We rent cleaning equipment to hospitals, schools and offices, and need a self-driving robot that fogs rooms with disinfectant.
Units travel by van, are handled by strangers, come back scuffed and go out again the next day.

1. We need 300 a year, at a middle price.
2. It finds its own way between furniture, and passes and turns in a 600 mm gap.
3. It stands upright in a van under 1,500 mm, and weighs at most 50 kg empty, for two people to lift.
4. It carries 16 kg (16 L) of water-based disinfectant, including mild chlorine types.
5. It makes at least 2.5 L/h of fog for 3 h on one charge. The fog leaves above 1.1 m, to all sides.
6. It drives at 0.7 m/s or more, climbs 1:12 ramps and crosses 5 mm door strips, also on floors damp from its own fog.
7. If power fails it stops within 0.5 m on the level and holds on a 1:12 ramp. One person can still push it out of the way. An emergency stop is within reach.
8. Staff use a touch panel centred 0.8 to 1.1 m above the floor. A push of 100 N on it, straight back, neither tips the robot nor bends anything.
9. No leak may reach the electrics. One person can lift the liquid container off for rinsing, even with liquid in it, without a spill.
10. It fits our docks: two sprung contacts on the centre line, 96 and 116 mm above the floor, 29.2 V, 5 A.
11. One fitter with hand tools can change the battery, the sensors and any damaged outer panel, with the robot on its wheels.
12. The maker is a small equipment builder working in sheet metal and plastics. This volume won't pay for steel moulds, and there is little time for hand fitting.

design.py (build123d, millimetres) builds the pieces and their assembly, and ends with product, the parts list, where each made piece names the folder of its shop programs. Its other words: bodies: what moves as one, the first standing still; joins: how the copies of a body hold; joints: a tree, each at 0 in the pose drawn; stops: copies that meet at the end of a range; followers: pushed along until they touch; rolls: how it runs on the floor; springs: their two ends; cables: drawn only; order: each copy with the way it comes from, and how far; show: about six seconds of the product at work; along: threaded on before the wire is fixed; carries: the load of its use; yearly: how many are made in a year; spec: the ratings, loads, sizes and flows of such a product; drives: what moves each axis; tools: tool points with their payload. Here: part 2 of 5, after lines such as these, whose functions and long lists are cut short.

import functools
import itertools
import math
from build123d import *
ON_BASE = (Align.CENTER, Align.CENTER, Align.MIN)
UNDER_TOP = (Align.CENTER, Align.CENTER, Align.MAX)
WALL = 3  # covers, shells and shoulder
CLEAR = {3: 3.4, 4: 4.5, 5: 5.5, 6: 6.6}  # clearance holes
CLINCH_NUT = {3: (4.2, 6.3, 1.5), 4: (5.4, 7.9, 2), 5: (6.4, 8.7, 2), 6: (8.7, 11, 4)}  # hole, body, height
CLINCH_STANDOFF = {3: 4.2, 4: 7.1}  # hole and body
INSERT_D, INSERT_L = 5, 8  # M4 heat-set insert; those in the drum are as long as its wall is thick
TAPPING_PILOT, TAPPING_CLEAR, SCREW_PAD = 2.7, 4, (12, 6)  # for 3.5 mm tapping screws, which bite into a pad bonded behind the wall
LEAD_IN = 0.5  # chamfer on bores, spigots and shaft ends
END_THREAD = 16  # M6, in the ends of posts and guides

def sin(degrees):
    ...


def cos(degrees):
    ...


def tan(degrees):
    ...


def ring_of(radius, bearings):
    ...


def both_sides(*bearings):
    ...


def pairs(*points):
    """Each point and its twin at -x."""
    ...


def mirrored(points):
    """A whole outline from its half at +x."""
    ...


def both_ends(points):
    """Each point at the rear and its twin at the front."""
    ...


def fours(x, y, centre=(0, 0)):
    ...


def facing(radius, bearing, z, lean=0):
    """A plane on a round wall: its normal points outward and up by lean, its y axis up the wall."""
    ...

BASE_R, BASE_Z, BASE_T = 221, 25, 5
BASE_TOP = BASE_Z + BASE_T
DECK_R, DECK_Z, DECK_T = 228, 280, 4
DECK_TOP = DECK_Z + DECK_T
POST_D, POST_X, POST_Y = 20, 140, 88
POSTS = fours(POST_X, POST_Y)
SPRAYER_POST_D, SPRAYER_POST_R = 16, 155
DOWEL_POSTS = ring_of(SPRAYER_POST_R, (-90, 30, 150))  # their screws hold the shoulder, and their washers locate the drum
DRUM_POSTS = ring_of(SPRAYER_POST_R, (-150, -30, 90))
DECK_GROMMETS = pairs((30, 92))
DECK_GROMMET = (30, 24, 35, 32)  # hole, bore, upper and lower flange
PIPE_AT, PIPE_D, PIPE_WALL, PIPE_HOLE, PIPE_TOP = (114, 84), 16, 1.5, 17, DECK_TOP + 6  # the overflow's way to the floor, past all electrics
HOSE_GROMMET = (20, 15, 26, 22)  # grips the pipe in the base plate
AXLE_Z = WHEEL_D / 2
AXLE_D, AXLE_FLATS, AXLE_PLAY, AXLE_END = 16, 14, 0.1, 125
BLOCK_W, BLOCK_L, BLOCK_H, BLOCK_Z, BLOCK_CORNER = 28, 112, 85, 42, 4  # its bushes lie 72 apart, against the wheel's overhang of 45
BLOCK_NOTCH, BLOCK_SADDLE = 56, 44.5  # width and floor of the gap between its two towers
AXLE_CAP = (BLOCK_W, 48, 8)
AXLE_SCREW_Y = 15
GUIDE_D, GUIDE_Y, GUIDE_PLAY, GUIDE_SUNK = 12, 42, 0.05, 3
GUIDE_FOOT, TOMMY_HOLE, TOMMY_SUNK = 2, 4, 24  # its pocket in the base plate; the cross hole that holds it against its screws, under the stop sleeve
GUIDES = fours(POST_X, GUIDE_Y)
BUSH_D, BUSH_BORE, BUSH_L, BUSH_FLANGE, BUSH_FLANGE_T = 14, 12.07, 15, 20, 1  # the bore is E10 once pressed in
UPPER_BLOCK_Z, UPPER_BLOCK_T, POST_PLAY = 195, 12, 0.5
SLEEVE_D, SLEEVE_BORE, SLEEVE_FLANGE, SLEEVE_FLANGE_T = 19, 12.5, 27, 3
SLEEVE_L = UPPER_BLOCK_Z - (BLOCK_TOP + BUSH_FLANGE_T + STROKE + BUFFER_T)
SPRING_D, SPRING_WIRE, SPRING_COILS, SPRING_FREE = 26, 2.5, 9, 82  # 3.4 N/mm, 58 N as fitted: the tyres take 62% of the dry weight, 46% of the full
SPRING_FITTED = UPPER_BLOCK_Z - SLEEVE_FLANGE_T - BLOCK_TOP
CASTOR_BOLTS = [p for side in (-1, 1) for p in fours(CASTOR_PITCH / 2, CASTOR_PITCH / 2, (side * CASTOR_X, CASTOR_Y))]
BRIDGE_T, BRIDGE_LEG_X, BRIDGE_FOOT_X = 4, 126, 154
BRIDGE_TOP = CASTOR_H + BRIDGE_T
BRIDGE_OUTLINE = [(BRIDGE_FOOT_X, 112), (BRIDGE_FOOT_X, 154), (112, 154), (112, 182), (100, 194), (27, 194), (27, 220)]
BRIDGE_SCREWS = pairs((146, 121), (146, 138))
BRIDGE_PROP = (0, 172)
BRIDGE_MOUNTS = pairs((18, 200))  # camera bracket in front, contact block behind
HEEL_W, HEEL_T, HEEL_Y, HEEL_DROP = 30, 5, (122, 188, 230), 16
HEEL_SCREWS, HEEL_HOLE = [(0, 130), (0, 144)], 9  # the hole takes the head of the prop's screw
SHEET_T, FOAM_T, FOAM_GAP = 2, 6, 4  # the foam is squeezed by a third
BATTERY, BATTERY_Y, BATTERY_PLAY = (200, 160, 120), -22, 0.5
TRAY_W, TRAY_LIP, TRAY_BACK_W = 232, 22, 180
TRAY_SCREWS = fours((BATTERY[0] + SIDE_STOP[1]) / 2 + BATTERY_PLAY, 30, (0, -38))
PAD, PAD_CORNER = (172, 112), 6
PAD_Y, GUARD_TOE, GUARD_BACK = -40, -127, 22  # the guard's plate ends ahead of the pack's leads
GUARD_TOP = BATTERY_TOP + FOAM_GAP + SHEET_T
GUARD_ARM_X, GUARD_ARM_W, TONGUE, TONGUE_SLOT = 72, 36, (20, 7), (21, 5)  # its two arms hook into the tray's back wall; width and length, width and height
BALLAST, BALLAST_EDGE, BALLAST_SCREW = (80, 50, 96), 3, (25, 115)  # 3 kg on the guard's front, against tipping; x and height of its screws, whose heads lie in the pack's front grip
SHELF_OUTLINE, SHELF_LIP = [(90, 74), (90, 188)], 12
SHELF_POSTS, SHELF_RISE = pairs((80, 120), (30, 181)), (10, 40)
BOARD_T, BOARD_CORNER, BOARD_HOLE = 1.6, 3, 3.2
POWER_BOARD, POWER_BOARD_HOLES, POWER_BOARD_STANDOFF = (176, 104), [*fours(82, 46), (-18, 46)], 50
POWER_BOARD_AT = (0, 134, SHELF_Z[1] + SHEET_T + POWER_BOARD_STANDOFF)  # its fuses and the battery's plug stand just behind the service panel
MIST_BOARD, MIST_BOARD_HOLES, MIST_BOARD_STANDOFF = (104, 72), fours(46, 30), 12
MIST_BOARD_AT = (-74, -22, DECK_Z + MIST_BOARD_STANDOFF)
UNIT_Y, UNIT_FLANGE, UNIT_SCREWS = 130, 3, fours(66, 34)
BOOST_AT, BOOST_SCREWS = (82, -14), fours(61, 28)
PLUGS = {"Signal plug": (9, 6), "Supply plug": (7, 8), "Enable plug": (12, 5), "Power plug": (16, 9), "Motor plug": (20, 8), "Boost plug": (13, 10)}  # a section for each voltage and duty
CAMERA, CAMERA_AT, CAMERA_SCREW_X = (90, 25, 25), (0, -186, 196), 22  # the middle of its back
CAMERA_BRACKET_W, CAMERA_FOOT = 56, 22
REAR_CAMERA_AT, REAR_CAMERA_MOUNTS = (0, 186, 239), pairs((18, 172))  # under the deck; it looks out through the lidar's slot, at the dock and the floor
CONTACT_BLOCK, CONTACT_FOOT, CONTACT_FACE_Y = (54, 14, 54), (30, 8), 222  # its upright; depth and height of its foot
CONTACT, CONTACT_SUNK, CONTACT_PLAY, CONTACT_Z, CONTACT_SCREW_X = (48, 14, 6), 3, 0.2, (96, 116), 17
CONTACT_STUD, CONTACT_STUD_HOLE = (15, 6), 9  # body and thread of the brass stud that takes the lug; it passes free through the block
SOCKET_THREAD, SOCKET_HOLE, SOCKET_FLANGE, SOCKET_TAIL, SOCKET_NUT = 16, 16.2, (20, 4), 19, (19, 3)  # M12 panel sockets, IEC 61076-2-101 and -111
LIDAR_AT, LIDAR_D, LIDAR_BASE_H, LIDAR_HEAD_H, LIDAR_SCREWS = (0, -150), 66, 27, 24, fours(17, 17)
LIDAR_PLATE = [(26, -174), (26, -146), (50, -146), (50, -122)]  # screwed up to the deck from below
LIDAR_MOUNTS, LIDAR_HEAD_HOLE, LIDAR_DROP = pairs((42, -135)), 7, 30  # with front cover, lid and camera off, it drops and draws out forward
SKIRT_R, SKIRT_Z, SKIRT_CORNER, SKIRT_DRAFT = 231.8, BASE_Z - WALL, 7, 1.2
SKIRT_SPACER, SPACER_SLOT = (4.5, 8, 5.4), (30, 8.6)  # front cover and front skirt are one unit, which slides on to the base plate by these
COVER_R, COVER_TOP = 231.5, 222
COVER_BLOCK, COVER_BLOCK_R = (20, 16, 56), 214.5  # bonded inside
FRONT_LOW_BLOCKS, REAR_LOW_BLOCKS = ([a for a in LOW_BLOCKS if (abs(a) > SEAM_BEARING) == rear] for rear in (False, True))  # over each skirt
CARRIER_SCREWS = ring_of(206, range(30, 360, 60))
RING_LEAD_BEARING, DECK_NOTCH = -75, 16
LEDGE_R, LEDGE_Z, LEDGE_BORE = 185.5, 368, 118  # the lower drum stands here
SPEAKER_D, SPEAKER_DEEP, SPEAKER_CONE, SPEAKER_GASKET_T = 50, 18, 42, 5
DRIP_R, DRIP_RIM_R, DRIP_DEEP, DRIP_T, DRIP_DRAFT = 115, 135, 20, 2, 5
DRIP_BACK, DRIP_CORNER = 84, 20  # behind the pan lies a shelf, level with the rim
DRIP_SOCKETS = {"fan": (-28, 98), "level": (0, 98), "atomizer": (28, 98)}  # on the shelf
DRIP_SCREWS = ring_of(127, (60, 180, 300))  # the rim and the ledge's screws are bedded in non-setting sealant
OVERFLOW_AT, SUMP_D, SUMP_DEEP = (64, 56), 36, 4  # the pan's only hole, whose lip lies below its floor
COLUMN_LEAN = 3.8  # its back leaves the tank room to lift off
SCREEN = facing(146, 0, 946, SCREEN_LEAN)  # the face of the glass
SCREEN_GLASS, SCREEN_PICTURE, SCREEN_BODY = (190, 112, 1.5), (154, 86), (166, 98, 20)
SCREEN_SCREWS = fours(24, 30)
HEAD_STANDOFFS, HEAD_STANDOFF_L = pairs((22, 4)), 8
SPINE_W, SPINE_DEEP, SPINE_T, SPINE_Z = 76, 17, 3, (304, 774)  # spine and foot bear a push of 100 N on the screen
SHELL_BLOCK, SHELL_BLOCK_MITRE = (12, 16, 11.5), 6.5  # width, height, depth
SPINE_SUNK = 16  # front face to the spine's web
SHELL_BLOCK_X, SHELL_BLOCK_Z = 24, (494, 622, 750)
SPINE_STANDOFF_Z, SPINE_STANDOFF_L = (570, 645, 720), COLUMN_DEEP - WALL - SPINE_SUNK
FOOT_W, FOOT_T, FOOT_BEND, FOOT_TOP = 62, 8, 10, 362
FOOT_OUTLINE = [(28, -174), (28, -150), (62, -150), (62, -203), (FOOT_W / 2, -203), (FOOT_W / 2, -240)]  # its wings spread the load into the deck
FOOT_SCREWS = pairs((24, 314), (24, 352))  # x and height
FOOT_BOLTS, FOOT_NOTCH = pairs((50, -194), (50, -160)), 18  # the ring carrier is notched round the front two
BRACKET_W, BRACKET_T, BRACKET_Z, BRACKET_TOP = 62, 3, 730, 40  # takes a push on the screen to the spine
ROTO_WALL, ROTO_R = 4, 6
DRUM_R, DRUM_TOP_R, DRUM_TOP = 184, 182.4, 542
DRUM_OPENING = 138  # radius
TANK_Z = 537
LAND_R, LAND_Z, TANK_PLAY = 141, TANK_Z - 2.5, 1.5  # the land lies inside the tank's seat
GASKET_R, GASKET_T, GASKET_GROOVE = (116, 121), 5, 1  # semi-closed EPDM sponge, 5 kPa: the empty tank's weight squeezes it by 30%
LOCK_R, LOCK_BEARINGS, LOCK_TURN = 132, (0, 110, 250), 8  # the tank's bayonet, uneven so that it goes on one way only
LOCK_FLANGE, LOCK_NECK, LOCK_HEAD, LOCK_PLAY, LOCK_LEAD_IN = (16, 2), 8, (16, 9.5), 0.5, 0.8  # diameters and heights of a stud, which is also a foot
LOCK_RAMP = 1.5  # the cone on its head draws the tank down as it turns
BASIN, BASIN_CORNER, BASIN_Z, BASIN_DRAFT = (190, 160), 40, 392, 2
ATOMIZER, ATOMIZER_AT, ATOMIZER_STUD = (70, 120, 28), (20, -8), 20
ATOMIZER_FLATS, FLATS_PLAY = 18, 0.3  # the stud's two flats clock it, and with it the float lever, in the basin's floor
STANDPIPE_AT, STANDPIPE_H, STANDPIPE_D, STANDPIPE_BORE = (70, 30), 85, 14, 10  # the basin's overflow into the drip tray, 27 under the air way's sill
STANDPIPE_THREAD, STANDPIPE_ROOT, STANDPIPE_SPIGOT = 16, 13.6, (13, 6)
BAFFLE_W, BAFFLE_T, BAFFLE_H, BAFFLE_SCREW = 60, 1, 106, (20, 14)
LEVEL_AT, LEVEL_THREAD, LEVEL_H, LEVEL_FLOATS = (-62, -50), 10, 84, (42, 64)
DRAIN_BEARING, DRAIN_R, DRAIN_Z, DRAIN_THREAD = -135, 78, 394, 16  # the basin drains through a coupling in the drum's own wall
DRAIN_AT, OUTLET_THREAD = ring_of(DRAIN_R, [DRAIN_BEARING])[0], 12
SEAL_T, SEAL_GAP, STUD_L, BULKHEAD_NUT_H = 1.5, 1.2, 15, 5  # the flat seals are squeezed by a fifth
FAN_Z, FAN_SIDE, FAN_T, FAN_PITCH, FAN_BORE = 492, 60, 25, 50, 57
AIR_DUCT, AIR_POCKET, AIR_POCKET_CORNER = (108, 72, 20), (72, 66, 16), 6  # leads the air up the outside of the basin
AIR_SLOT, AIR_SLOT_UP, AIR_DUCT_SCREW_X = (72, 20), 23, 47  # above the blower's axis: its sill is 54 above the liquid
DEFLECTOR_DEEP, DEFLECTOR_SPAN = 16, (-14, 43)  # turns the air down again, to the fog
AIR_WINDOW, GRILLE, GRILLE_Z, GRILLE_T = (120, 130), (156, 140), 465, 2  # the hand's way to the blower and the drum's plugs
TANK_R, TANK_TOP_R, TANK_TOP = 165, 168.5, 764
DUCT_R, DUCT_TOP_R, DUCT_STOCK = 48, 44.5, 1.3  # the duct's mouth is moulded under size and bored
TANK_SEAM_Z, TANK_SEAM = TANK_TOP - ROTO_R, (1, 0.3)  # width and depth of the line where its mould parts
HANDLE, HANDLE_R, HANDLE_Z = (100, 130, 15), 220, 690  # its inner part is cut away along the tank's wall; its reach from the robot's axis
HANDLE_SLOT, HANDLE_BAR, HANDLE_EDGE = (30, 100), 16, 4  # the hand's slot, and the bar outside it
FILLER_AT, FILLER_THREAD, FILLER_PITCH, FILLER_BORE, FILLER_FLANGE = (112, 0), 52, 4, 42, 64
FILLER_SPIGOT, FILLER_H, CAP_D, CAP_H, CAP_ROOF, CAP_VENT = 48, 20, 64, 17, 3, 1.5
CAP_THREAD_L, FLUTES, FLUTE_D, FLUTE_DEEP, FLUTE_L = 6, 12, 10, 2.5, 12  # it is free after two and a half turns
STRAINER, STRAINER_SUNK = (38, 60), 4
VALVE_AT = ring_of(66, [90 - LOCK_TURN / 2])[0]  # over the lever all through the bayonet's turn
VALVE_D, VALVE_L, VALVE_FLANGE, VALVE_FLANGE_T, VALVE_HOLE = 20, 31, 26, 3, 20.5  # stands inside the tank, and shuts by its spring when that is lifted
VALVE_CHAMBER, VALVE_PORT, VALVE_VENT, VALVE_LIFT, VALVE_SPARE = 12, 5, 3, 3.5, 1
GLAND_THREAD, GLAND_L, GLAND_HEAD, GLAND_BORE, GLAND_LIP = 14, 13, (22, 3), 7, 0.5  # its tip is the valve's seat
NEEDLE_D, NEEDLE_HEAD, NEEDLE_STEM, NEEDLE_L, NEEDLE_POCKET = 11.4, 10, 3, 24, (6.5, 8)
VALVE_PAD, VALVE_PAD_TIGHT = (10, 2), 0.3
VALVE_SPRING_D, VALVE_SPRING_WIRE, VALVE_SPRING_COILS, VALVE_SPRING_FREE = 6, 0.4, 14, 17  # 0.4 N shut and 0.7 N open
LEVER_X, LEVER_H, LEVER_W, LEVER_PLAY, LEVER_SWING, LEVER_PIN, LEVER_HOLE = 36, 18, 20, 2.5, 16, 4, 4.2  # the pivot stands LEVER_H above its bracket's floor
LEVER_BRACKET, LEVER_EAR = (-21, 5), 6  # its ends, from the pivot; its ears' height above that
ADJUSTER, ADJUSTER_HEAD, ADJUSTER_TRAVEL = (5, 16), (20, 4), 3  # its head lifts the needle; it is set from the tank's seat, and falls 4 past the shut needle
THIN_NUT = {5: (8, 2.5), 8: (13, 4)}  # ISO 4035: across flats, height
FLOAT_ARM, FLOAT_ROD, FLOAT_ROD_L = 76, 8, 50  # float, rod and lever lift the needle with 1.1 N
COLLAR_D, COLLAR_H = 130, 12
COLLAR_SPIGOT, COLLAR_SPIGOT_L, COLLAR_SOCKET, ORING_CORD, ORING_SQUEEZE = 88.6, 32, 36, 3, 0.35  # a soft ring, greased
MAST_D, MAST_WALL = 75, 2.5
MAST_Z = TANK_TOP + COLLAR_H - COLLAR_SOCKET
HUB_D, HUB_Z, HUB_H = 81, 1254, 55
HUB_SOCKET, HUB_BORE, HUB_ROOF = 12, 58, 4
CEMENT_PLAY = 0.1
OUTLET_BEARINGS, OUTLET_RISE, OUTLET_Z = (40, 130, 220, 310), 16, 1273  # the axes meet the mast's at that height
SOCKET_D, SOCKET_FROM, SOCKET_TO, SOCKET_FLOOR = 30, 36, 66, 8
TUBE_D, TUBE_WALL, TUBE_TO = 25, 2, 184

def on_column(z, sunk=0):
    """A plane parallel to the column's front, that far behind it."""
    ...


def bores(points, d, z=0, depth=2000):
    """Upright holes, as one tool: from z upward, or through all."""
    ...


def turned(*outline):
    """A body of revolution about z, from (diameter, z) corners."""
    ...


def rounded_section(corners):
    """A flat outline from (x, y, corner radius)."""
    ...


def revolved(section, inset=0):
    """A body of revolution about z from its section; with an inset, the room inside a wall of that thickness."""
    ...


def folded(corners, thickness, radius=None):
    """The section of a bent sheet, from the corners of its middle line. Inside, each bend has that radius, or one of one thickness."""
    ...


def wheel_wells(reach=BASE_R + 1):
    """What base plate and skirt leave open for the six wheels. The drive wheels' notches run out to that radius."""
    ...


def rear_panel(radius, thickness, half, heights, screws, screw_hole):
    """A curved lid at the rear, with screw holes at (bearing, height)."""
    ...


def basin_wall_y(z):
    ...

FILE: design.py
@functools.cache
def drum_body(inset):
    land, seat_r = LAND_Z, TANK_R - TANK_PLAY
    section = rounded_section([(20, LEDGE_Z, 0), (DRUM_R, LEDGE_Z, ROTO_R), (DRUM_TOP_R, DRUM_TOP, ROTO_R), (seat_r + 5, DRUM_TOP, ROTO_R), (seat_r, TANK_Z, 5),
                               (LAND_R + 4, TANK_Z, ROTO_R), (LAND_R, land, 3), (20, land, 0)])
    with BuildPart() as body:
        add(revolved(section, inset))
        with Locations((0, 0, LEDGE_Z + inset)):
            Cylinder(30, land - LEDGE_Z - 2 * inset, align=ON_BASE)
        grow = inset * (1 - sin(BASIN_DRAFT)) / cos(BASIN_DRAFT)
        with BuildSketch(Plane.XY.offset(land - inset)):
            RectangleRounded(BASIN[0] + 2 * grow, BASIN[1] + 2 * grow, BASIN_CORNER + grow)
        extrude(amount=BASIN_Z - land, taper=BASIN_DRAFT, mode=Mode.SUBTRACT)
        near = body.edges().filter_by(lambda e: e.bounding_box().diagonal < 200 and math.hypot(e.center().X, e.center().Y) < GASKET_R[0])
        fillet(near.filter_by_position(Axis.Z, land - inset - 0.1, land - inset + 0.1), ROTO_R - inset)
        fillet(body.edges().filter_by_position(Axis.Z, BASIN_Z - inset - 0.1, BASIN_Z - inset + 0.1), ROTO_R + inset)
    return body.part


FAN_SEAT = facing(basin_wall_y(FAN_Z), 180, FAN_Z, -BASIN_DRAFT)  # the basin's rear wall, from inside
GRILLE_LEAN = math.degrees(math.atan((DRUM_R - DRUM_TOP_R) / (DRUM_TOP - LEDGE_Z)))
GRILLE_R, DRAIN_WALL_R = (DRUM_R - (z - LEDGE_Z) * tan(GRILLE_LEAN) for z in (GRILLE_Z, DRAIN_Z))
DRAIN_PLACE = facing(DRAIN_WALL_R, DRAIN_BEARING, DRAIN_Z, GRILLE_LEAN).location
AIR_DUCT_SCREWS = pairs((AIR_DUCT_SCREW_X, AIR_SLOT_UP))
AIR_SLOT_PLACE = facing(basin_wall_y(FAN_Z + AIR_SLOT_UP), 180, FAN_Z + AIR_SLOT_UP)
GRILLE_HALF = math.degrees(GRILLE[0] / 2 / GRILLE_R)
GRILLE_SCREWS = [(180 + math.degrees(x / GRILLE_R), z) for x, z in fours(GRILLE[0] / 2 - 7, GRILLE[1] / 2 - 10)]
GRILLE_PLACE = Pos(0, GRILLE_R, GRILLE_Z) * Rot(GRILLE_LEAN, 0, 0) * Pos(0, -GRILLE_R, 0)
GRILLE_INSERTS = [GRILLE_PLACE * facing(GRILLE_R, a, z).location for a, z in GRILLE_SCREWS]
BASIN_HOLES = [(LEVEL_AT, LEVEL_THREAD + 0.5), (DRAIN_AT, OUTLET_THREAD + 0.5), (STANDPIPE_AT, STANDPIPE_THREAD + 0.5)]
DOWEL_HOLE, KEY_HOLE = 12.5, 14
LOCK_STUDS = ring_of(LOCK_R, LOCK_BEARINGS)


def lock_slots():
    """The keyholes that the tank's studs drop into and turn along."""
    with BuildSketch() as slots:
        with Locations(*[Rot(0, 0, a + LOCK_TURN / 2) * Pos(0, -LOCK_R * cos(LOCK_TURN / 2)) for a in LOCK_BEARINGS]):
            SlotCenterToCenter(2 * LOCK_R * sin(LOCK_TURN / 2), LOCK_NECK + 1.5)
        with Locations(*ring_of(LOCK_R, [a + LOCK_TURN for a in LOCK_BEARINGS])):
            Circle(LOCK_HEAD[0] / 2 + 1)
    return slots.sketch


def atomizer_hole():
    """Round, with two flats."""
    with BuildSketch() as hole:
        with Locations(ATOMIZER_AT):
            Circle(ATOMIZER_STUD / 2 + 0.25)
            Rectangle(ATOMIZER_FLATS + FLATS_PLAY, 2 * ATOMIZER_STUD, mode=Mode.INTERSECT)
        fillet(hole.vertices().filter_by(lambda v: abs(v.Y - ATOMIZER_AT[1]) > 1), 4.2)
    return hole.sketch


def make_lower_drum():
    with BuildPart() as part:
        add(drum_body(0))
        add(drum_body(ROTO_WALL), mode=Mode.SUBTRACT)
        # the underside, the basin's ports, the air way, the gasket's groove and the bayonet
        add([bores([(0, 0)], 2 * DRUM_OPENING, LEDGE_Z - 1, 8), bores(DOWEL_POSTS, DOWEL_HOLE, LEDGE_Z - 1, 8),
             bores(DRUM_POSTS, CLEAR[6], LEDGE_Z - 1, 8), bores(DRUM_POSTS, KEY_HOLE, TANK_Z - 10, 20)], mode=Mode.SUBTRACT)
        add([bores([at], d, BASIN_Z - 8, 12) for at, d in BASIN_HOLES], mode=Mode.SUBTRACT)
        extrude(Pos(0, 0, BASIN_Z - 8) * atomizer_hole(), 12, dir=(0, 0, 1), mode=Mode.SUBTRACT)
        with BuildSketch(AIR_SLOT_PLACE):
            SlotOverall(*AIR_SLOT)
        extrude(amount=7, both=True, mode=Mode.SUBTRACT)
        with Locations(FAN_SEAT):
            with Locations(*AIR_DUCT_SCREWS):
                Cylinder(CLEAR[4] / 2, 14, mode=Mode.SUBTRACT)
        with BuildSketch(facing(DRUM_R, 180, GRILLE_Z)):
            RectangleRounded(*AIR_WINDOW, 6)
        extrude(amount=-20, mode=Mode.SUBTRACT)
        with Locations(DRAIN_PLACE):
            Cylinder(DRAIN_THREAD / 2 + 0.25, 14, mode=Mode.SUBTRACT)
        with Locations(*GRILLE_INSERTS):
            Cylinder(INSERT_D / 2, 14, mode=Mode.SUBTRACT)
        add(Pos(0, 0, LAND_Z - GASKET_GROOVE) * pipe(2 * GASKET_R[1], GASKET_R[1] - GASKET_R[0], GASKET_T), mode=Mode.SUBTRACT)
        extrude(Pos(0, 0, TANK_Z) * lock_slots(), 12, dir=(0, 0, -1), mode=Mode.SUBTRACT)
    return part.part


def make_air_grille():
    with BuildPart() as part:
        add(rear_panel(GRILLE_R, GRILLE_T, GRILLE_HALF, (-GRILLE[1] / 2, GRILLE[1] / 2), GRILLE_SCREWS, CLEAR[4]))
        with BuildSketch(*[facing(GRILLE_R, 180 + 7.4 * i, FAN_Z - GRILLE_Z + 7 * j) for i in (-1, 0, 1) for j in range(-4, 5)]):
            SlotOverall(20, 3.5)
        extrude(amount=10, both=True, mode=Mode.SUBTRACT)
    return part.part


def make_air_duct():
    with BuildPart() as part:
        with BuildSketch():
            RectangleRounded(*AIR_DUCT[:2], AIR_POCKET_CORNER)
            holes([(0, 0)], FAN_BORE)
            holes(FAN_SCREWS + AIR_DUCT_SCREWS, CLEAR[4])
        extrude(amount=AIR_DUCT[2])
        with BuildSketch():
            RectangleRounded(*AIR_POCKET[:2], AIR_POCKET_CORNER)
        extrude(amount=AIR_POCKET[2], mode=Mode.SUBTRACT)
    return part.part


DEFLECTOR_LINE = mirrored([(AIR_DUCT[0] / 2, -BAFFLE_T / 2), (AIR_SLOT[0] / 2 + BAFFLE_T, -BAFFLE_T / 2), (AIR_SLOT[0] / 2 + BAFFLE_T, -DEFLECTOR_DEEP - BAFFLE_T / 2)])


def make_air_deflector():
    with BuildPart() as part:
        extrude(Plane.XZ.offset(-DEFLECTOR_SPAN[0]) * folded(DEFLECTOR_LINE, BAFFLE_T), DEFLECTOR_SPAN[1] - DEFLECTOR_SPAN[0], dir=(0, 1, 0))
        add(bores(AIR_DUCT_SCREWS, CLEAR[4]), mode=Mode.SUBTRACT)
    return part.part


def tank_body(inset):
    wide, deep = TANK_SEAM
    wall = TANK_TOP_R - ROTO_R * (TANK_TOP_R - TANK_R) / (TANK_TOP - TANK_Z)
    with BuildPart() as body:
        add(revolved(rounded_section([(DUCT_R, TANK_Z, ROTO_R), (TANK_R, TANK_Z, ROTO_R), (TANK_TOP_R, TANK_TOP, ROTO_R), (DUCT_TOP_R - DUCT_STOCK, TANK_TOP, ROTO_R)]), inset))
        root, height = wall - deep - 1.2 * inset, TANK_SEAM_Z + inset / 4  # the melt gathers in the corner behind the groove
        add(turned((2 * root, height), *[(2 * (wall + deep), height + z) for z in both_sides(wide + 5 * inset)]), mode=Mode.SUBTRACT)
    return body.part


def make_tank():
    with BuildPart() as part:
        add(tank_body(0))
        add(tank_body(ROTO_WALL), mode=Mode.SUBTRACT)
        add([bores([FILLER_AT], FILLER_SPIGOT + 0.2, TANK_TOP - 8, 10), bores([VALVE_AT], VALVE_HOLE, TANK_Z - 1, 8),
             bores(LOCK_STUDS, LOCK_NECK + 0.2, TANK_Z - 1, 8), bores([(0, 0)], 2 * DUCT_TOP_R, TANK_TOP - COLLAR_SPIGOT_L - 4, 40)], mode=Mode.SUBTRACT)
    return part.part


def make_tank_handle():
    """A sheet with a slot for the hand. Its inner edge follows the tank's wall."""
    with BuildPart() as part:
        with BuildSketch(Plane.XY.offset(HANDLE_Z)):
            with Locations((HANDLE_R, 0)):
                RectangleRounded(*HANDLE[:2], 20, align=(Align.MAX, Align.CENTER))
            with Locations((HANDLE_R - HANDLE_BAR, 0)):
                RectangleRounded(*HANDLE_SLOT, 12, align=(Align.MAX, Align.CENTER), mode=Mode.SUBTRACT)
        extrude(amount=HANDLE[2])
        levels = part.edges().group_by(Axis.Z)
        fillet(levels[0] + levels[-1], HANDLE_EDGE)
        add(tank_body(0), mode=Mode.SUBTRACT)
    return part.part


# ======== Mast and outlets

ORING_Z, ORING_GROOVE = -16, (2 * (DUCT_TOP_R - ORING_CORD + ORING_SQUEEZE), 4)


def make_mast_collar():
    socket, floor, bore = MAST_D + CEMENT_PLAY, COLLAR_H - COLLAR_SOCKET, MAST_D - 2 * MAST_WALL
    root, wide = ORING_GROOVE
    return turned((socket + 1, COLLAR_H), (COLLAR_D - 3, COLLAR_H), (COLLAR_D, COLLAR_H - 1.5), (COLLAR_D, 0), (COLLAR_SPIGOT, 0),
                  (COLLAR_SPIGOT, ORING_Z + wide / 2), (root, ORING_Z + wide / 2), (root, ORING_Z - wide / 2), (COLLAR_SPIGOT, ORING_Z - wide / 2),
                  (COLLAR_SPIGOT, 1 - COLLAR_SPIGOT_L), (COLLAR_SPIGOT - 2, -COLLAR_SPIGOT_L), (bore, -COLLAR_SPIGOT_L), (bore, floor), (socket, floor), (socket, COLLAR_H - 0.5))


def pipe(d, wall, length):
    with BuildPart() as part:
        with BuildSketch():
            Circle(d / 2)
            Circle(d / 2 - wall, mode=Mode.SUBTRACT)
        extrude(amount=length)
    return part.part


MAST_L = HUB_Z + HUB_SOCKET - MAST_Z
TUBE_L = TUBE_TO - SOCKET_FROM - SOCKET_FLOOR
TUBE_BORE = TUBE_D - 2 * TUBE_WALL


def make_mast():
    return pipe(MAST_D, MAST_WALL, MAST_L)


def make_hub():
    socket = MAST_D + CEMENT_PLAY
    with BuildPart() as part:
        add(turned((0, HUB_H), (HUB_D - 3, HUB_H), (HUB_D, HUB_H - 1.5), (HUB_D, 0), (socket + 1, 0), (socket, 0.5), (socket, HUB_SOCKET),
                   (HUB_BORE, HUB_SOCKET), (HUB_BORE, HUB_H - HUB_ROOF), (0, HUB_H - HUB_ROOF)))
        for bearing in range(0, 360, 90):
            with Locations(facing(0, bearing, OUTLET_Z - HUB_Z, OUTLET_RISE).offset(SOCKET_FROM)):
                Cylinder((SOCKET_D + CEMENT_PLAY) / 2, 20, align=ON_BASE, mode=Mode.SUBTRACT)
                Cylinder(TUBE_BORE / 2, 24, mode=Mode.SUBTRACT)
    return part.part


def make_outlet_socket():
    length, socket = SOCKET_TO - SOCKET_FROM, TUBE_D + CEMENT_PLAY
    return turned((TUBE_BORE, 0), (SOCKET_D - 1, 0), (SOCKET_D, 0.5), (SOCKET_D, length - 0.5), (SOCKET_D - 1, length), (socket + 1, length),
                  (socket, length - 0.5), (socket, SOCKET_FLOOR), (TUBE_BORE, SOCKET_FLOOR))


def make_outlet_tube():
    return pipe(TUBE_D, TUBE_WALL, TUBE_L)


# ======== Frame and suspension

def holes(points, d):
    """Round holes in the open sketch."""
    with Locations(*points):
        Circle(d / 2, mode=Mode.SUBTRACT)


def shifted(points, by):
    return [(x + by[0], y + by[1]) for x, y in points]


BASE_TAPPED = both_ends(BRIDGE_SCREWS) + TRAY_SCREWS + HEEL_SCREWS  # M5
FRONT_SKIRT_SCREWS, REAR_SKIRT_SCREWS = (ring_of(COVER_BLOCK_R, blocks) for blocks in (FRONT_LOW_BLOCKS, REAR_LOW_BLOCKS))


def make_base_plate():
    with BuildPart() as part:
        with BuildSketch() as plate:
            Circle(BASE_R)
            add(wheel_wells(), mode=Mode.SUBTRACT)
            with Locations(*shifted(FRONT_SKIRT_SCREWS, (0, -SPACER_SLOT[0] / 2))):
                SlotCenterToCenter(*SPACER_SLOT, rotation=90, mode=Mode.SUBTRACT)  # open to the front
            fillet([v for v in plate.vertices() if math.hypot(v.X, v.Y) > BASE_R - 0.01 and abs(v.Y) > 1], 1.5)
            holes(POSTS + GUIDES, CLEAR[6])
            holes(BASE_TAPPED, 5)
            holes([PIPE_AT], HOSE_GROMMET[0])
            holes(REAR_SKIRT_SCREWS + both_ends([BRIDGE_PROP]), CLEAR[4])
        extrude(amount=BASE_T)
        add(bores(GUIDES, GUIDE_D, BASE_T - GUIDE_FOOT, GUIDE_FOOT), mode=Mode.SUBTRACT)  # milled at the pitch of the bushes
    return part.part


HEEL_Z = BASE_Z - HEEL_T / 2
HEEL_LINE = [(HEEL_Y[0], HEEL_Z), (HEEL_Y[1], HEEL_Z), (HEEL_Y[2], HEEL_Z - (HEEL_Y[2] - HEEL_Y[1]) * tan(HEEL_DROP))]


def make_heel():
    with BuildPart() as part:
        extrude(Plane.YZ * folded(HEEL_LINE, HEEL_T), HEEL_W / 2, both=True)
        add([bores(HEEL_SCREWS, CLEAR[5]), bores([BRIDGE_PROP], HEEL_HOLE)], mode=Mode.SUBTRACT)
    return part.part


BOOST_PLACE = Pos(*BOOST_AT, DECK_TOP) * Rot(0, 0, 90)
DECK_TAPPED = CARRIER_SCREWS + REAR_CAMERA_MOUNTS + LIDAR_MOUNTS + shifted([(y, x) for x, y in BOOST_SCREWS], BOOST_AT)  # M4


def make_deck():
    with BuildPart() as part:
        with BuildSketch():
            Circle(DECK_R)
            holes(ring_of(DECK_R, [RING_LEAD_BEARING]), DECK_NOTCH)
            holes(POSTS + DOWEL_POSTS + DRUM_POSTS + FOOT_BOLTS, CLEAR[6])
            holes(DECK_TAPPED, 4)
            holes(shifted(LIDAR_SCREWS, LIDAR_AT), LIDAR_HEAD_HOLE)
            holes(shifted(MIST_BOARD_HOLES, MIST_BOARD_AT), CLINCH_STANDOFF[3])
            holes(DECK_GROMMETS, DECK_GROMMET[0])
            holes([PIPE_AT], PIPE_HOLE)
        extrude(amount=DECK_T)
    return part.part


def pillar(d, length):
    """A round bar with an M6 thread in each end."""
    with BuildPart() as part:
        Cylinder(d / 2, length, align=ON_BASE)
        chamfer(part.edges().filter_by(GeomType.CIRCLE), LEAD_IN)
        with Locations((0, 0, END_THREAD / 2), (0, 0, length - END_THREAD / 2)):
            Cylinder(3, END_THREAD, mode=Mode.SUBTRACT)
    return part.part


POST_L = DECK_Z - BASE_TOP
SPRAYER_POST_L = LEDGE_Z - WALL - DECK_TOP
GUIDE_L = UPPER_BLOCK_Z + GUIDE_SUNK - BASE_TOP + GUIDE_FOOT


def make_post():
    return pillar(POST_D, POST_L)


def make_sprayer_post():
    return pillar(SPRAYER_POST_D, SPRAYER_POST_L)


def make_guide():
    with BuildPart() as part:
        add(pillar(GUIDE_D - GUIDE_PLAY, GUIDE_L))
        with Locations((0, 0, GUIDE_L - TOMMY_SUNK)):
            Cylinder(TOMMY_HOLE / 2, GUIDE_D, rotation=(90, 0, 0), mode=Mode.SUBTRACT)
    return part.part


BRIDGE_LINE = mirrored([(BRIDGE_FOOT_X, BASE_TOP + BRIDGE_T / 2), (BRIDGE_LEG_X + BRIDGE_T / 2, BASE_TOP + BRIDGE_T / 2),
                        (BRIDGE_LEG_X + BRIDGE_T / 2, BRIDGE_TOP - BRIDGE_T / 2)])
BRIDGE_TAPPED = SHELF_POSTS + BRIDGE_MOUNTS  # M4


def make_castor_bridge():
    with BuildPart() as part:
        extrude(Plane.XZ * folded(BRIDGE_LINE, BRIDGE_T), 250, dir=(0, 1, 0))
        with BuildSketch():
            add(rounded_section([(x, y, 3) for x, y in mirrored(BRIDGE_OUTLINE)]))
            holes(CASTOR_BOLTS, CLINCH_NUT[6][0])
            holes(BRIDGE_SCREWS, CLEAR[5])
            holes([BRIDGE_PROP], CLEAR[4])
            holes(BRIDGE_TAPPED, 4)
        extrude(amount=BRIDGE_TOP, mode=Mode.INTERSECT)
    return part.part


ON_GUIDES = [(0, -GUIDE_Y), (0, GUIDE_Y)]
ON_POSTS = [(0, -POST_Y), (0, POST_Y)]
AXLE_SCREWS = [(0, -AXLE_SCREW_Y), (0, AXLE_SCREW_Y)]
AXLE_SEAT = AXLE_Z - AXLE_FLATS / 2 - BLOCK_Z  # the cap bears on the axle, 0.5 above the saddle


def rims(part, d):
    """The round edges of that diameter on a piece's top and bottom."""
    levels = part.edges().filter_by(GeomType.CIRCLE).group_by(Axis.Z)
    return [e for e in levels[0] + levels[-1] if abs(2 * e.radius - d) < 0.01]


def make_wheel_block():
    with BuildPart() as part:
        with BuildSketch():
            RectangleRounded(BLOCK_W, BLOCK_L, BLOCK_CORNER)
            holes(ON_GUIDES, BUSH_D)  # H7 for the flanged bushes
        extrude(amount=BLOCK_H)
        chamfer(rims(part, BUSH_D), LEAD_IN)
        with Locations((0, 0, BLOCK_SADDLE)):
            Box(BLOCK_W, BLOCK_NOTCH, BLOCK_H, align=ON_BASE, mode=Mode.SUBTRACT)
        with Locations((0, 0, AXLE_SEAT)):
            Box(BLOCK_W, AXLE_D + AXLE_PLAY, BLOCK_H, align=ON_BASE, mode=Mode.SUBTRACT)
        chamfer(part.edges().filter_by(Axis.X).filter_by_position(Axis.Z, BLOCK_SADDLE - 0.1, BLOCK_SADDLE + 0.1).sort_by_distance((0, 0, BLOCK_SADDLE))[:2], LEAD_IN)
        add(bores(AXLE_SCREWS, 6, BLOCK_SADDLE - END_THREAD, END_THREAD), mode=Mode.SUBTRACT)
    return part.part


def make_axle_cap():
    with BuildPart() as part:
        with BuildSketch():
            RectangleRounded(*AXLE_CAP[:2], BLOCK_CORNER)
            holes(AXLE_SCREWS, CLEAR[6])
        extrude(amount=AXLE_CAP[2])
    return part.part


def make_upper_block():
    with BuildPart() as part:
        with BuildSketch():
            SlotCenterToCenter(2 * POST_Y, BLOCK_W, rotation=90)
            holes(ON_POSTS, POST_D + POST_PLAY)
            holes(ON_GUIDES, CLEAR[6])
        extrude(amount=UPPER_BLOCK_T)
        add(bores(ON_GUIDES, GUIDE_D, 0, GUIDE_SUNK), mode=Mode.SUBTRACT)
        chamfer(rims(part, GUIDE_D) + rims(part, POST_D + POST_PLAY), LEAD_IN)
    return part.part


def make_stop_sleeve():
    return turned((SLEEVE_BORE, 0), (SLEEVE_FLANGE, 0), (SLEEVE_FLANGE, -SLEEVE_FLANGE_T), (SLEEVE_D, -SLEEVE_FLANGE_T),
                  (SLEEVE_D, LEAD_IN - SLEEVE_L), (SLEEVE_D - 2 * LEAD_IN, -SLEEVE_L), (SLEEVE_BORE, -SLEEVE_L))


def make_spring():
    return pipe(SPRING_D, SPRING_WIRE, SPRING_FITTED)


# ======== Battery hold, shelves and brackets

TRAY_FRONT, TRAY_BACK = (BATTERY_Y + y for y in both_sides((BATTERY[1] + SHEET_T) / 2 + BATTERY_PLAY))
TRAY_TOP = GUARD_TOP + 8
TRAY_LINE = [(TRAY_FRONT, BASE_TOP + TRAY_LIP), (TRAY_FRONT, BASE_TOP + SHEET_T / 2), (TRAY_BACK, BASE_TOP + SHEET_T / 2), (TRAY_BACK, TRAY_TOP)]
TRAY_OUTLINE = [(TRAY_W / 2, BASE_Z, 0), (TRAY_W / 2, BASE_TOP + TRAY_LIP, 3), (TRAY_BACK_W / 2, BASE_TOP + TRAY_LIP, 3), (TRAY_BACK_W / 2, TRAY_TOP, 5)]  # seen from the front
GUARD_HOOK = TRAY_BACK - SHEET_T / 2 - BATTERY_PLAY
GUARD_LINE = [(GUARD_TOE, BRIDGE_TOP + SHEET_T / 2), (TRAY_FRONT, BRIDGE_TOP + SHEET_T / 2), (TRAY_FRONT, GUARD_TOP - SHEET_T / 2), (GUARD_HOOK + TONGUE[1], GUARD_TOP - SHEET_T / 2)]
GUARD_MOUNTS = [(x, -y) for x, y in SHELF_POSTS[:2]]  # in the front bridge
BALLAST_SCREWS = [facing(TRAY_FRONT + SHEET_T / 2, 180, BALLAST_SCREW[1]).location * Pos(x, 0) for x in both_sides(BALLAST_SCREW[0])]  # on the guard's inner face
SHELF_LINE = [(SHELF_OUTLINE[0][1] + SHEET_T / 2, SHEET_T - SHELF_LIP), (SHELF_OUTLINE[0][1] + SHEET_T / 2, SHEET_T / 2), (SHELF_OUTLINE[-1][1], SHEET_T / 2)]
CAMERA_BRACKET_LINE = [(CAMERA_AT[1] - CAMERA_FOOT, BRIDGE_TOP + SHEET_T / 2), (CAMERA_AT[1] + SHEET_T / 2, BRIDGE_TOP + SHEET_T / 2),
                       (CAMERA_AT[1] + SHEET_T / 2, CAMERA_AT[2] + CAMERA[2] / 2)]
REAR_CAMERA_BRACKET_LINE = [(REAR_CAMERA_AT[1] - CAMERA_FOOT, DECK_Z - SHEET_T / 2), (REAR_CAMERA_AT[1] - SHEET_T / 2, DECK_Z - SHEET_T / 2),
                            (REAR_CAMERA_AT[1] - SHEET_T / 2, REAR_CAMERA_AT[2] - CAMERA[2] / 2)]
CAMERA_PLACES = [Plane(CAMERA_AT, (1, 0, 0), (0, -1, 0)), Plane(REAR_CAMERA_AT, (-1, 0, 0), (0, 1, 0))]
CAMERA_MOUNTS = [(x, -y) for x, y in BRIDGE_MOUNTS]
POWER_BOARD_POSTS = shifted(POWER_BOARD_HOLES, POWER_BOARD_AT)

def make_battery_tray():
    with BuildPart() as part:
        extrude(Plane.YZ * folded(TRAY_LINE, SHEET_T), TRAY_W / 2, both=True)
        with BuildSketch(Plane.XZ):
            add(rounded_section(TRAY_OUTLINE + [(-x, z, radius) for x, z, radius in TRAY_OUTLINE[::-1]]))
            with Locations(*pairs((GUARD_ARM_X, GUARD_TOP - TONGUE_SLOT[1] / 2))):
                Rectangle(*TONGUE_SLOT, mode=Mode.SUBTRACT)
        extrude(amount=BATTERY[1], both=True, mode=Mode.INTERSECT)
        add(bores(TRAY_SCREWS, CLEAR[5]), mode=Mode.SUBTRACT)
    return part.part


def make_battery_guard():
    inner, outer = (GUARD_ARM_X + x for x in both_sides(GUARD_ARM_W / 2))
    left, right = (GUARD_ARM_X + x for x in both_sides(TONGUE[0] / 2))
    tip = GUARD_HOOK + TONGUE[1]
    half = [(outer, GUARD_TOE, 3), (outer, GUARD_HOOK, 2), (right, GUARD_HOOK, 0), (right, tip, 3), (left, tip, 3), (left, GUARD_HOOK, 0), (inner, GUARD_HOOK, 2), (inner, GUARD_BACK, 8)]
    with BuildPart() as part:
        extrude(Plane.YZ * folded(GUARD_LINE, SHEET_T), outer, both=True)
        with BuildSketch():
            add(rounded_section(half + [(-x, y, radius) for x, y, radius in half[::-1]]))
            holes(GUARD_MOUNTS, CLEAR[4])
        extrude(amount=TRAY_TOP, mode=Mode.INTERSECT)
        with Locations(*BALLAST_SCREWS):
            Cylinder(CLEAR[5] / 2, 4 * SHEET_T, mode=Mode.SUBTRACT)
    return part.part


def make_ballast():
    wide, deep, high = BALLAST
    back, foot = TRAY_FRONT - SHEET_T / 2, BRIDGE_TOP + SHEET_T
    corners = [(back - deep, foot), (back, foot), (back, foot + high), (back - deep, foot + high)]
    with BuildPart() as part:
        extrude(Plane.YZ * rounded_section([(y, z, BALLAST_EDGE) for y, z in corners]), wide / 2, both=True)  # clears the guard's bend
        with Locations(*BALLAST_SCREWS):
            Cylinder(5 / 2, 2 * END_THREAD, mode=Mode.SUBTRACT)
    return part.part


def make_battery_pad():
    with BuildPart() as part:
        with BuildSketch():
            RectangleRounded(*PAD, PAD_CORNER)
        extrude(amount=FOAM_T)
    return part.part


def make_shelf():
    with BuildPart() as part:
        extrude(Plane.YZ * folded(SHELF_LINE, SHEET_T), SHELF_OUTLINE[0][0], both=True)
        with BuildSketch():
            add(rounded_section([(x, y, 6 * (y > UNIT_Y)) for x, y in mirrored(SHELF_OUTLINE)]))
            holes(SHELF_POSTS, CLEAR[4])
            holes(shifted(UNIT_SCREWS, (0, UNIT_Y)), CLINCH_NUT[4][0])
            holes(POWER_BOARD_POSTS, CLINCH_NUT[3][0])
        extrude(amount=SHELF_LIP, both=True, mode=Mode.INTERSECT)
    return part.part


def camera_bracket(line, mounts, camera):
    with BuildPart() as part:
        extrude(Plane.YZ * folded(line, SHEET_T), CAMERA_BRACKET_W / 2, both=True)
        add(bores(mounts, CLEAR[4]), mode=Mode.SUBTRACT)
        with BuildSketch(camera):
            SlotOverall(*[2 * size for size in PLUGS["Signal plug"]])
            with Locations(*pairs((CAMERA_SCREW_X, 0))):
                Circle(CLEAR[3] / 2)
        extrude(amount=-SHEET_T, mode=Mode.SUBTRACT)
    return part.part


def make_camera_bracket():
    return camera_bracket(CAMERA_BRACKET_LINE, CAMERA_MOUNTS, CAMERA_PLACES[0])


def make_rear_camera_bracket():
    return camera_bracket(REAR_CAMERA_BRACKET_LINE, REAR_CAMERA_MOUNTS, CAMERA_PLACES[1])


def make_lidar_plate():
    with BuildPart() as part:
        with BuildSketch():
            add(rounded_section([(x, y, 3) for x, y in mirrored(LIDAR_PLATE)]))
            holes(shifted(LIDAR_SCREWS, LIDAR_AT), CLEAR[3])
            holes(LIDAR_MOUNTS, CLEAR[4])
        extrude(amount=SHEET_T)
    return part.part


CONTACT_PLACES = [facing(CONTACT_FACE_Y - CONTACT_SUNK, 180, z) for z in CONTACT_Z]
CONTACT_SCREWS = pairs((CONTACT_SCREW_X, 0))


def make_contact_block():
    with BuildPart() as part:
        with Locations((0, CONTACT_FACE_Y, BRIDGE_TOP)):
            Box(*CONTACT_BLOCK, align=(Align.CENTER, Align.MAX, Align.MIN))
            Box(CONTACT_BLOCK[0], *CONTACT_FOOT, align=(Align.CENTER, Align.MAX, Align.MIN))
        with Locations(*CONTACT_PLACES):
            Box(CONTACT_BLOCK[0], CONTACT[1] + CONTACT_PLAY, CONTACT[2], align=ON_BASE, mode=Mode.SUBTRACT)
            Cylinder(CONTACT_STUD_HOLE / 2, 2 * CONTACT_BLOCK[1], mode=Mode.SUBTRACT)
            with Locations(*CONTACT_SCREWS):
                Cylinder(CLEAR[4] / 2, 2 * CONTACT_BLOCK[1], mode=Mode.SUBTRACT)
        add(bores(BRIDGE_MOUNTS, CLEAR[4]), mode=Mode.SUBTRACT)
    return part.part


def make_charging_contact():
    with BuildPart() as part:
        with BuildSketch():
            Rectangle(*CONTACT[:2])
            holes([*CONTACT_SCREWS, (0, 0)], 4)
        extrude(amount=CONTACT[2])
    return part.part


def circuit_board(size, mounting_holes):
    with BuildPart() as part:
        with BuildSketch():
            RectangleRounded(*size, BOARD_CORNER)
            holes(mounting_holes, BOARD_HOLE)
        extrude(amount=BOARD_T)
    return part.part


def make_power_board():
    return circuit_board(POWER_BOARD, POWER_BOARD_HOLES)


def make_mist_board():
    return circuit_board(MIST_BOARD, MIST_BOARD_HOLES)


# ======== What holds the covers and the column

COVER_BLOCK_FACE = round(math.sqrt((COVER_R - WALL) ** 2 - (COVER_BLOCK[1] / 2) ** 2) - COVER_BLOCK_R - 0.02, 2)  # from the screw's axis
INSERT_HOLE = INSERT_L + 1


def make_cover_block():
    with BuildPart() as part:
        with Locations((COVER_BLOCK_FACE, 0)):
            Box(*COVER_BLOCK, align=(Align.MAX, Align.CENTER, Align.MAX))
        Cylinder(INSERT_D / 2, INSERT_HOLE, align=UNDER_TOP, mode=Mode.SUBTRACT)
    return part.part


PAD_SEAT = round(math.sqrt((COVER_R - WALL) ** 2 - (SCREW_PAD[0] / 2) ** 2) - 0.02, 2)


def make_screw_pad():
    with BuildPart() as part:
        Cylinder(SCREW_PAD[0] / 2, SCREW_PAD[1], align=UNDER_TOP)
        Hole(TAPPING_PILOT / 2)
    return part.part


def make_skirt_spacer():
    return make_sleeve(*SKIRT_SPACER)


def make_shell_block():
    wide, high, deep = SHELL_BLOCK
    slope = wide / 2 * tan(SHELL_BLOCK_MITRE)
    with BuildPart() as part:
        with BuildSketch(Plane.XZ):
            Polygon((-wide / 2, 0), (-wide / 2, -deep - slope), (wide / 2, slope - deep), (wide / 2, 0), align=None)
        extrude(amount=high / 2, both=True)
        Cylinder(INSERT_D / 2, INSERT_HOLE, align=UNDER_TOP, mode=Mode.SUBTRACT)
    return part.part


def on_spine(x, z, behind=0):
    """A place on the front of the spine's web, or that far behind it, facing the rear."""
    return on_column(z, SPINE_SUNK).location * Pos(x, 0, -behind) * Rot(0, 180, 0)


def side_view(place):
    return place.position.Y, place.position.Z


def up_spine(z):
    return (z - SPINE_Z[0]) / cos(COLUMN_LEAN)


SPINE_PLACE = on_column(SPINE_Z[0], SPINE_SUNK)
SPINE_LINE = mirrored([((SPINE_W - SPINE_T) / 2, -SPINE_DEEP), ((SPINE_W - SPINE_T) / 2, -SPINE_T / 2)])
SHELL_BLOCKS = pairs(*[(SHELL_BLOCK_X, z) for z in SHELL_BLOCK_Z])
SPINE_HOLES = [([(x, up_spine(z)) for x, z in places], d) for places, d in (
    (FOOT_SCREWS, CLINCH_NUT[5][0]), (SHELL_BLOCKS, CLEAR[4]), ([(0, z) for z in SPINE_STANDOFF_Z], CLINCH_STANDOFF[4]))]


def make_spine():
    with BuildPart() as part:
        extrude(Plane.XZ * folded(SPINE_LINE, SPINE_T), up_spine(SPINE_Z[1]), dir=(0, 1, 0))
        add([bores(points, d) for points, d in SPINE_HOLES], mode=Mode.SUBTRACT)
    return part.part


FOOT_CORNER, FOOT_TIP = (side_view(on_column(z, SPINE_SUNK + SPINE_T + FOOT_T / 2).location) for z in (DECK_TOP + FOOT_T / 2, FOOT_TOP))
FOOT_LINE = [(FOOT_OUTLINE[1][1], FOOT_CORNER[1]), FOOT_CORNER, FOOT_TIP]
FOOT_SCREW_PLACES = [on_spine(x, z, SPINE_T + FOOT_T) for x, z in FOOT_SCREWS]


def make_spine_foot():
    with BuildPart() as part:
        extrude(Plane.YZ * folded(FOOT_LINE, FOOT_T, FOOT_BEND), FOOT_OUTLINE[2][0], both=True)
        with BuildSketch():
            add(rounded_section([(x, y, 2 if x * x < FOOT_W ** 2 / 2 else 5) for x, y in mirrored(FOOT_OUTLINE)]))
            holes(FOOT_BOLTS, 6)
        extrude(amount=FOOT_TOP + FOOT_T, mode=Mode.INTERSECT)
        with Locations(*FOOT_SCREW_PLACES):
            Cylinder(CLEAR[5] / 2, 3 * FOOT_T, mode=Mode.SUBTRACT)
    return part.part


def on_screen(x, y, behind):
    """A place that far behind the face of the glass, facing the rear."""
    return SCREEN.location * Pos(x, y, -behind) * Rot(0, 180, 0)


BRACKET_ENDS = on_spine(0, BRACKET_Z, SPINE_T + BRACKET_T / 2), on_screen(0, BRACKET_TOP, SCREEN_BODY[2] + BRACKET_T / 2)
BRACKET_KNEE = Axis(BRACKET_ENDS[0].position, SPINE_PLACE.y_dir).intersect(Plane(BRACKET_ENDS[1]))
BRACKET_LINE = [side_view(BRACKET_ENDS[0]), (BRACKET_KNEE.Y, BRACKET_KNEE.Z), side_view(BRACKET_ENDS[1])]


def make_screen_bracket():
    with BuildPart() as part:
        extrude(Plane.YZ * folded(BRACKET_LINE, BRACKET_T), BRACKET_W / 2, both=True)
        for places, d in (([on_spine(x, z) for x, z in SHELL_BLOCKS[-2:]], CLEAR[4]), ([on_screen(x, y, SCREEN_BODY[2]) for x, y in SCREEN_SCREWS], CLEAR[3]),
                          ([on_screen(x, y, SCREEN_BODY[2]) for x, y in HEAD_STANDOFFS], CLINCH_STANDOFF[4])):
            with Locations(*places):
                Cylinder(d / 2, 8 * BRACKET_T, mode=Mode.SUBTRACT)
    return part.part


def make_speaker_gasket():
    return pipe(SPEAKER_D, (SPEAKER_D - SPEAKER_CONE) / 2, SPEAKER_GASKET_T)


# ======== Wet side

DRIP_HOLES = [(DRIP_SOCKETS.values(), SOCKET_HOLE), ([OVERFLOW_AT], OUTLET_THREAD + 0.5), (DRIP_SCREWS, TAPPING_CLEAR)]


def drip_body(inset):
    """All that lies above the tray's underside, or with an inset above its top face."""
    shrink, floor, sump = inset * (1 - sin(DRIP_DRAFT)) / cos(DRIP_DRAFT), inset - DRIP_DEEP, SUMP_D / 2 - inset * tan(22.5)
    with BuildPart() as body:
        with Locations((0, 0, inset)):
            Cylinder(DRIP_RIM_R + 20, 10 - inset, align=ON_BASE)
        with BuildSketch(Plane.XY.offset(inset)) as pan:
            Circle(DRIP_R - shrink)
            with Locations((0, DRIP_BACK - shrink)):
                Rectangle(3 * DRIP_R, DRIP_R, align=(Align.CENTER, Align.MIN), mode=Mode.SUBTRACT)
            fillet(pan.vertices().group_by(Axis.Y)[-1], DRIP_CORNER - shrink)
        extrude(amount=-DRIP_DEEP, taper=DRIP_DRAFT)
        fillet(body.edges().group_by(Axis.Z)[0], 5 - inset)
        fillet(body.faces().filter_by(Axis.Z).sort_by(Axis.Z)[1].inner_wires()[0].edges(), 2 + inset)
        with Locations((*OVERFLOW_AT, floor)):
            add(revolved(rounded_section([(0, -SUMP_DEEP, 0), (sump - SUMP_DEEP, -SUMP_DEEP, 4 - inset), (sump, 0, 2 + inset), (sump + 2, 0, 0), (sump + 2, 1, 0), (0, 1, 0)])))
    return body.part


def make_drip_tray():
    with BuildPart() as part:
        add(drip_body(0))
        add(drip_body(DRIP_T), mode=Mode.SUBTRACT)
        Cylinder(DRIP_RIM_R, 100, mode=Mode.INTERSECT)
        add([bores(points, d) for points, d in DRIP_HOLES], mode=Mode.SUBTRACT)
    return part.part


PIPE_L = PIPE_TOP - SKIRT_Z


def make_overflow_pipe():
    return pipe(PIPE_D, PIPE_WALL, PIPE_L)


BAFFLE_LINE = mirrored([((ATOMIZER[1] + BAFFLE_T) / 2, BAFFLE_SCREW[1] - 8), ((ATOMIZER[1] + BAFFLE_T) / 2, BAFFLE_H)])
BAFFLE_SCREWS = [facing(ATOMIZER[1] / 2, a, BAFFLE_SCREW[1]).location * Pos(x, 0) for a in (0, 180) for x in both_sides(BAFFLE_SCREW[0])]


def make_baffle():
    with BuildPart() as part:
        extrude(Plane.YZ * folded(BAFFLE_LINE, BAFFLE_T), BAFFLE_W / 2, both=True)
        with Locations(*BAFFLE_SCREWS):
            Cylinder(CLEAR[3] / 2, 4 * BAFFLE_T, mode=Mode.SUBTRACT)
    return part.part


def make_tank_gasket():
    return pipe(2 * GASKET_R[1], GASKET_R[1] - GASKET_R[0], GASKET_T)


LOCK_REACH = TANK_Z - LAND_Z + ROTO_WALL + LOCK_PLAY  # the tank's underside to the head of a stud


def make_tank_stud():
    (flange, flange_t), (head, head_t) = LOCK_FLANGE, LOCK_HEAD
    tip = -LOCK_REACH - head_t
    return turned((0, ROTO_WALL), (LOCK_NECK - 2 * LEAD_IN, ROTO_WALL), (LOCK_NECK, ROTO_WALL - LEAD_IN), (LOCK_NECK, 0), (flange, 0), (flange, -flange_t),
                  (LOCK_NECK, -flange_t), (LOCK_NECK, -LOCK_REACH), (head, -LOCK_REACH - LOCK_RAMP),
                  (head, tip + LOCK_LEAD_IN), (head - 2 * LOCK_LEAD_IN, tip), (0, tip))


THREAD_RELIEF = 1.5 * FILLER_PITCH
FILLER_FLANGE_T, FILLER_ROOT, CAP_RELIEF, FILLER_THROAT = 3, FILLER_THREAD - THREAD_RELIEF, FILLER_THREAD + 1, STRAINER[0] + 1
STRAINER_Z = FILLER_H - STRAINER_SUNK
FLUTE_PLACES = ring_of((CAP_D + FLUTE_D) / 2 - FLUTE_DEEP, range(0, 360, 360 // FLUTES))


def make_filler_neck():
    return turned((FILLER_THROAT, -ROTO_WALL), (FILLER_SPIGOT - 2 * LEAD_IN, -ROTO_WALL), (FILLER_SPIGOT, LEAD_IN - ROTO_WALL), (FILLER_SPIGOT, 0),
                  (FILLER_FLANGE, 0), (FILLER_FLANGE, FILLER_FLANGE_T), (FILLER_ROOT, FILLER_FLANGE_T), (FILLER_ROOT, FILLER_FLANGE_T + THREAD_RELIEF),
                  (FILLER_THREAD, FILLER_FLANGE_T + THREAD_RELIEF), (FILLER_THREAD, FILLER_H - 1), (FILLER_THREAD - 2, FILLER_H), (FILLER_BORE, FILLER_H),
                  (FILLER_BORE, STRAINER_Z), (FILLER_THROAT, STRAINER_Z))


def make_filler_cap():
    rim, mouth = CAP_ROOF - CAP_H, -THREAD_RELIEF - CAP_THREAD_L
    with BuildPart() as part:
        add(turned((CAP_VENT, 0), (CAP_RELIEF, 0), (CAP_RELIEF, -THREAD_RELIEF), (FILLER_THREAD, -THREAD_RELIEF), (FILLER_THREAD, mouth), (CAP_RELIEF, mouth),
                   (CAP_RELIEF, rim), (CAP_D, rim), (CAP_D, CAP_ROOF - 1), (CAP_D - 2, CAP_ROOF), (CAP_VENT, CAP_ROOF)))
        add(bores(FLUTE_PLACES, FLUTE_D, CAP_ROOF - FLUTE_L, FLUTE_L), mode=Mode.SUBTRACT)
    return part.part


VALVE_SEAT = GLAND_L - SEAL_GAP  # above the body's underside
VALVE_ROOF = VALVE_SEAT + VALVE_PAD[1] + NEEDLE_HEAD + VALVE_LIFT + VALVE_SPARE
VALVE_THREAD_L, VALVE_PORT_Z = GLAND_L + 3, GLAND_L
VALVE_SPRING_FITTED = NEEDLE_POCKET[1] + VALVE_SPARE
GLAND_ROOT, GLAND_RELIEF = 11.2, 3  # a pitch and a half
GLAND_CONE = (GLAND_THREAD - GLAND_BORE) / 2 - GLAND_LIP


def make_valve_body():
    with BuildPart() as part:
        add(turned((VALVE_VENT, VALVE_L), (VALVE_D - 2 * LEAD_IN, VALVE_L), (VALVE_D, VALVE_L - LEAD_IN), (VALVE_D, VALVE_FLANGE_T), (VALVE_FLANGE, VALVE_FLANGE_T),
                   (VALVE_FLANGE, 0), (GLAND_THREAD, 0), (GLAND_THREAD, VALVE_THREAD_L), (VALVE_CHAMBER, VALVE_THREAD_L), (VALVE_CHAMBER, VALVE_ROOF), (VALVE_VENT, VALVE_ROOF)))
        with Locations((0, 0, VALVE_PORT_Z)):
            Cylinder(VALVE_PORT / 2, VALVE_D + 2, rotation=(90, 0, 0), mode=Mode.SUBTRACT)
    return part.part


def make_valve_gland():
    head, head_t = GLAND_HEAD
    return turned((GLAND_BORE, GLAND_L), (GLAND_BORE + 2 * GLAND_LIP, GLAND_L), (GLAND_THREAD, GLAND_L - GLAND_CONE), (GLAND_THREAD, GLAND_RELIEF),
                  (GLAND_ROOT, GLAND_RELIEF), (GLAND_ROOT, 0), (head, 0), (head, -head_t), (GLAND_BORE, -head_t))


def make_valve_needle():
    pocket, floor = NEEDLE_POCKET[0], NEEDLE_HEAD - NEEDLE_POCKET[1]
    return turned((0, floor), (pocket, floor), (pocket, NEEDLE_HEAD), (NEEDLE_D, NEEDLE_HEAD), (NEEDLE_D, 0), (NEEDLE_STEM, 0),
                  (NEEDLE_STEM, LEAD_IN - NEEDLE_L), (NEEDLE_STEM - 2 * LEAD_IN, -NEEDLE_L), (0, -NEEDLE_L))


def make_valve_spring():
    return pipe(VALVE_SPRING_D, VALVE_SPRING_WIRE, VALVE_SPRING_FITTED)


BAFFLE_TOP = BASIN_Z + SEAL_GAP + BAFFLE_H + BAFFLE_T / 2
LEVER_Z = BAFFLE_TOP + BAFFLE_T + LEVER_H
NEEDLE_Z = TANK_Z - VALVE_FLANGE_T + VALVE_SEAT + VALVE_PAD[1] + VALVE_LIFT  # the basin is dry, so the lever holds the valve open
LEVER_BRACKET_LINE = mirrored([((LEVER_W + LEVER_PLAY + BAFFLE_T) / 2, LEVER_EAR), ((LEVER_W + LEVER_PLAY + BAFFLE_T) / 2, -LEVER_H - BAFFLE_T / 2)])
LEVER_BOSS, LEVER_ARM, LEVER_CRANK = 12, 8, 6  # depth at the float's rod and at the adjusting screw; the float's end is cranked down, away from the tank
ADJUSTER_X, ADJUSTER_Z = VALVE_AT[0] - LEVER_X, NEEDLE_Z - NEEDLE_L - ADJUSTER_HEAD[1]
LEVER_TOP, LEVER_FOOT = ADJUSTER_Z - ADJUSTER_TRAVEL - THIN_NUT[ADJUSTER[0]][1] - LEVER_Z, -LEVER_H - LEVER_CRANK  # from the pivot


def lever_outline():
    """From the short arm that lifts the needle, round by the float's boss, to the toe and the heel that end its swing."""
    nose, tail, heel = ADJUSTER_X + 8, -FLOAT_ARM - 9, Vector(3, -LEVER_H).rotate(Axis.Z, LEVER_SWING)
    boss = LEVER_FOOT + LEVER_BOSS
    back = boss + LEVER_CRANK
    return rounded_section([(nose, LEVER_TOP - LEVER_ARM, 1), (nose, LEVER_TOP, 1), (16, LEVER_TOP, 5), (7, LEVER_EAR, 5), (-6, LEVER_EAR, 5), (-30, back, 5),
                            (tail + 29, back, 5), (tail + 19, boss, 5), (tail, boss, 1), (tail, LEVER_FOOT, 1), (tail + 21, LEVER_FOOT, 1), (tail + 33, boss, 5),
                            (-24, boss, 5), (-18, -LEVER_H, 1), (-10, -LEVER_H, 0), (heel.X, heel.Y, 0), (14, LEVER_TOP - LEVER_ARM, 5)])
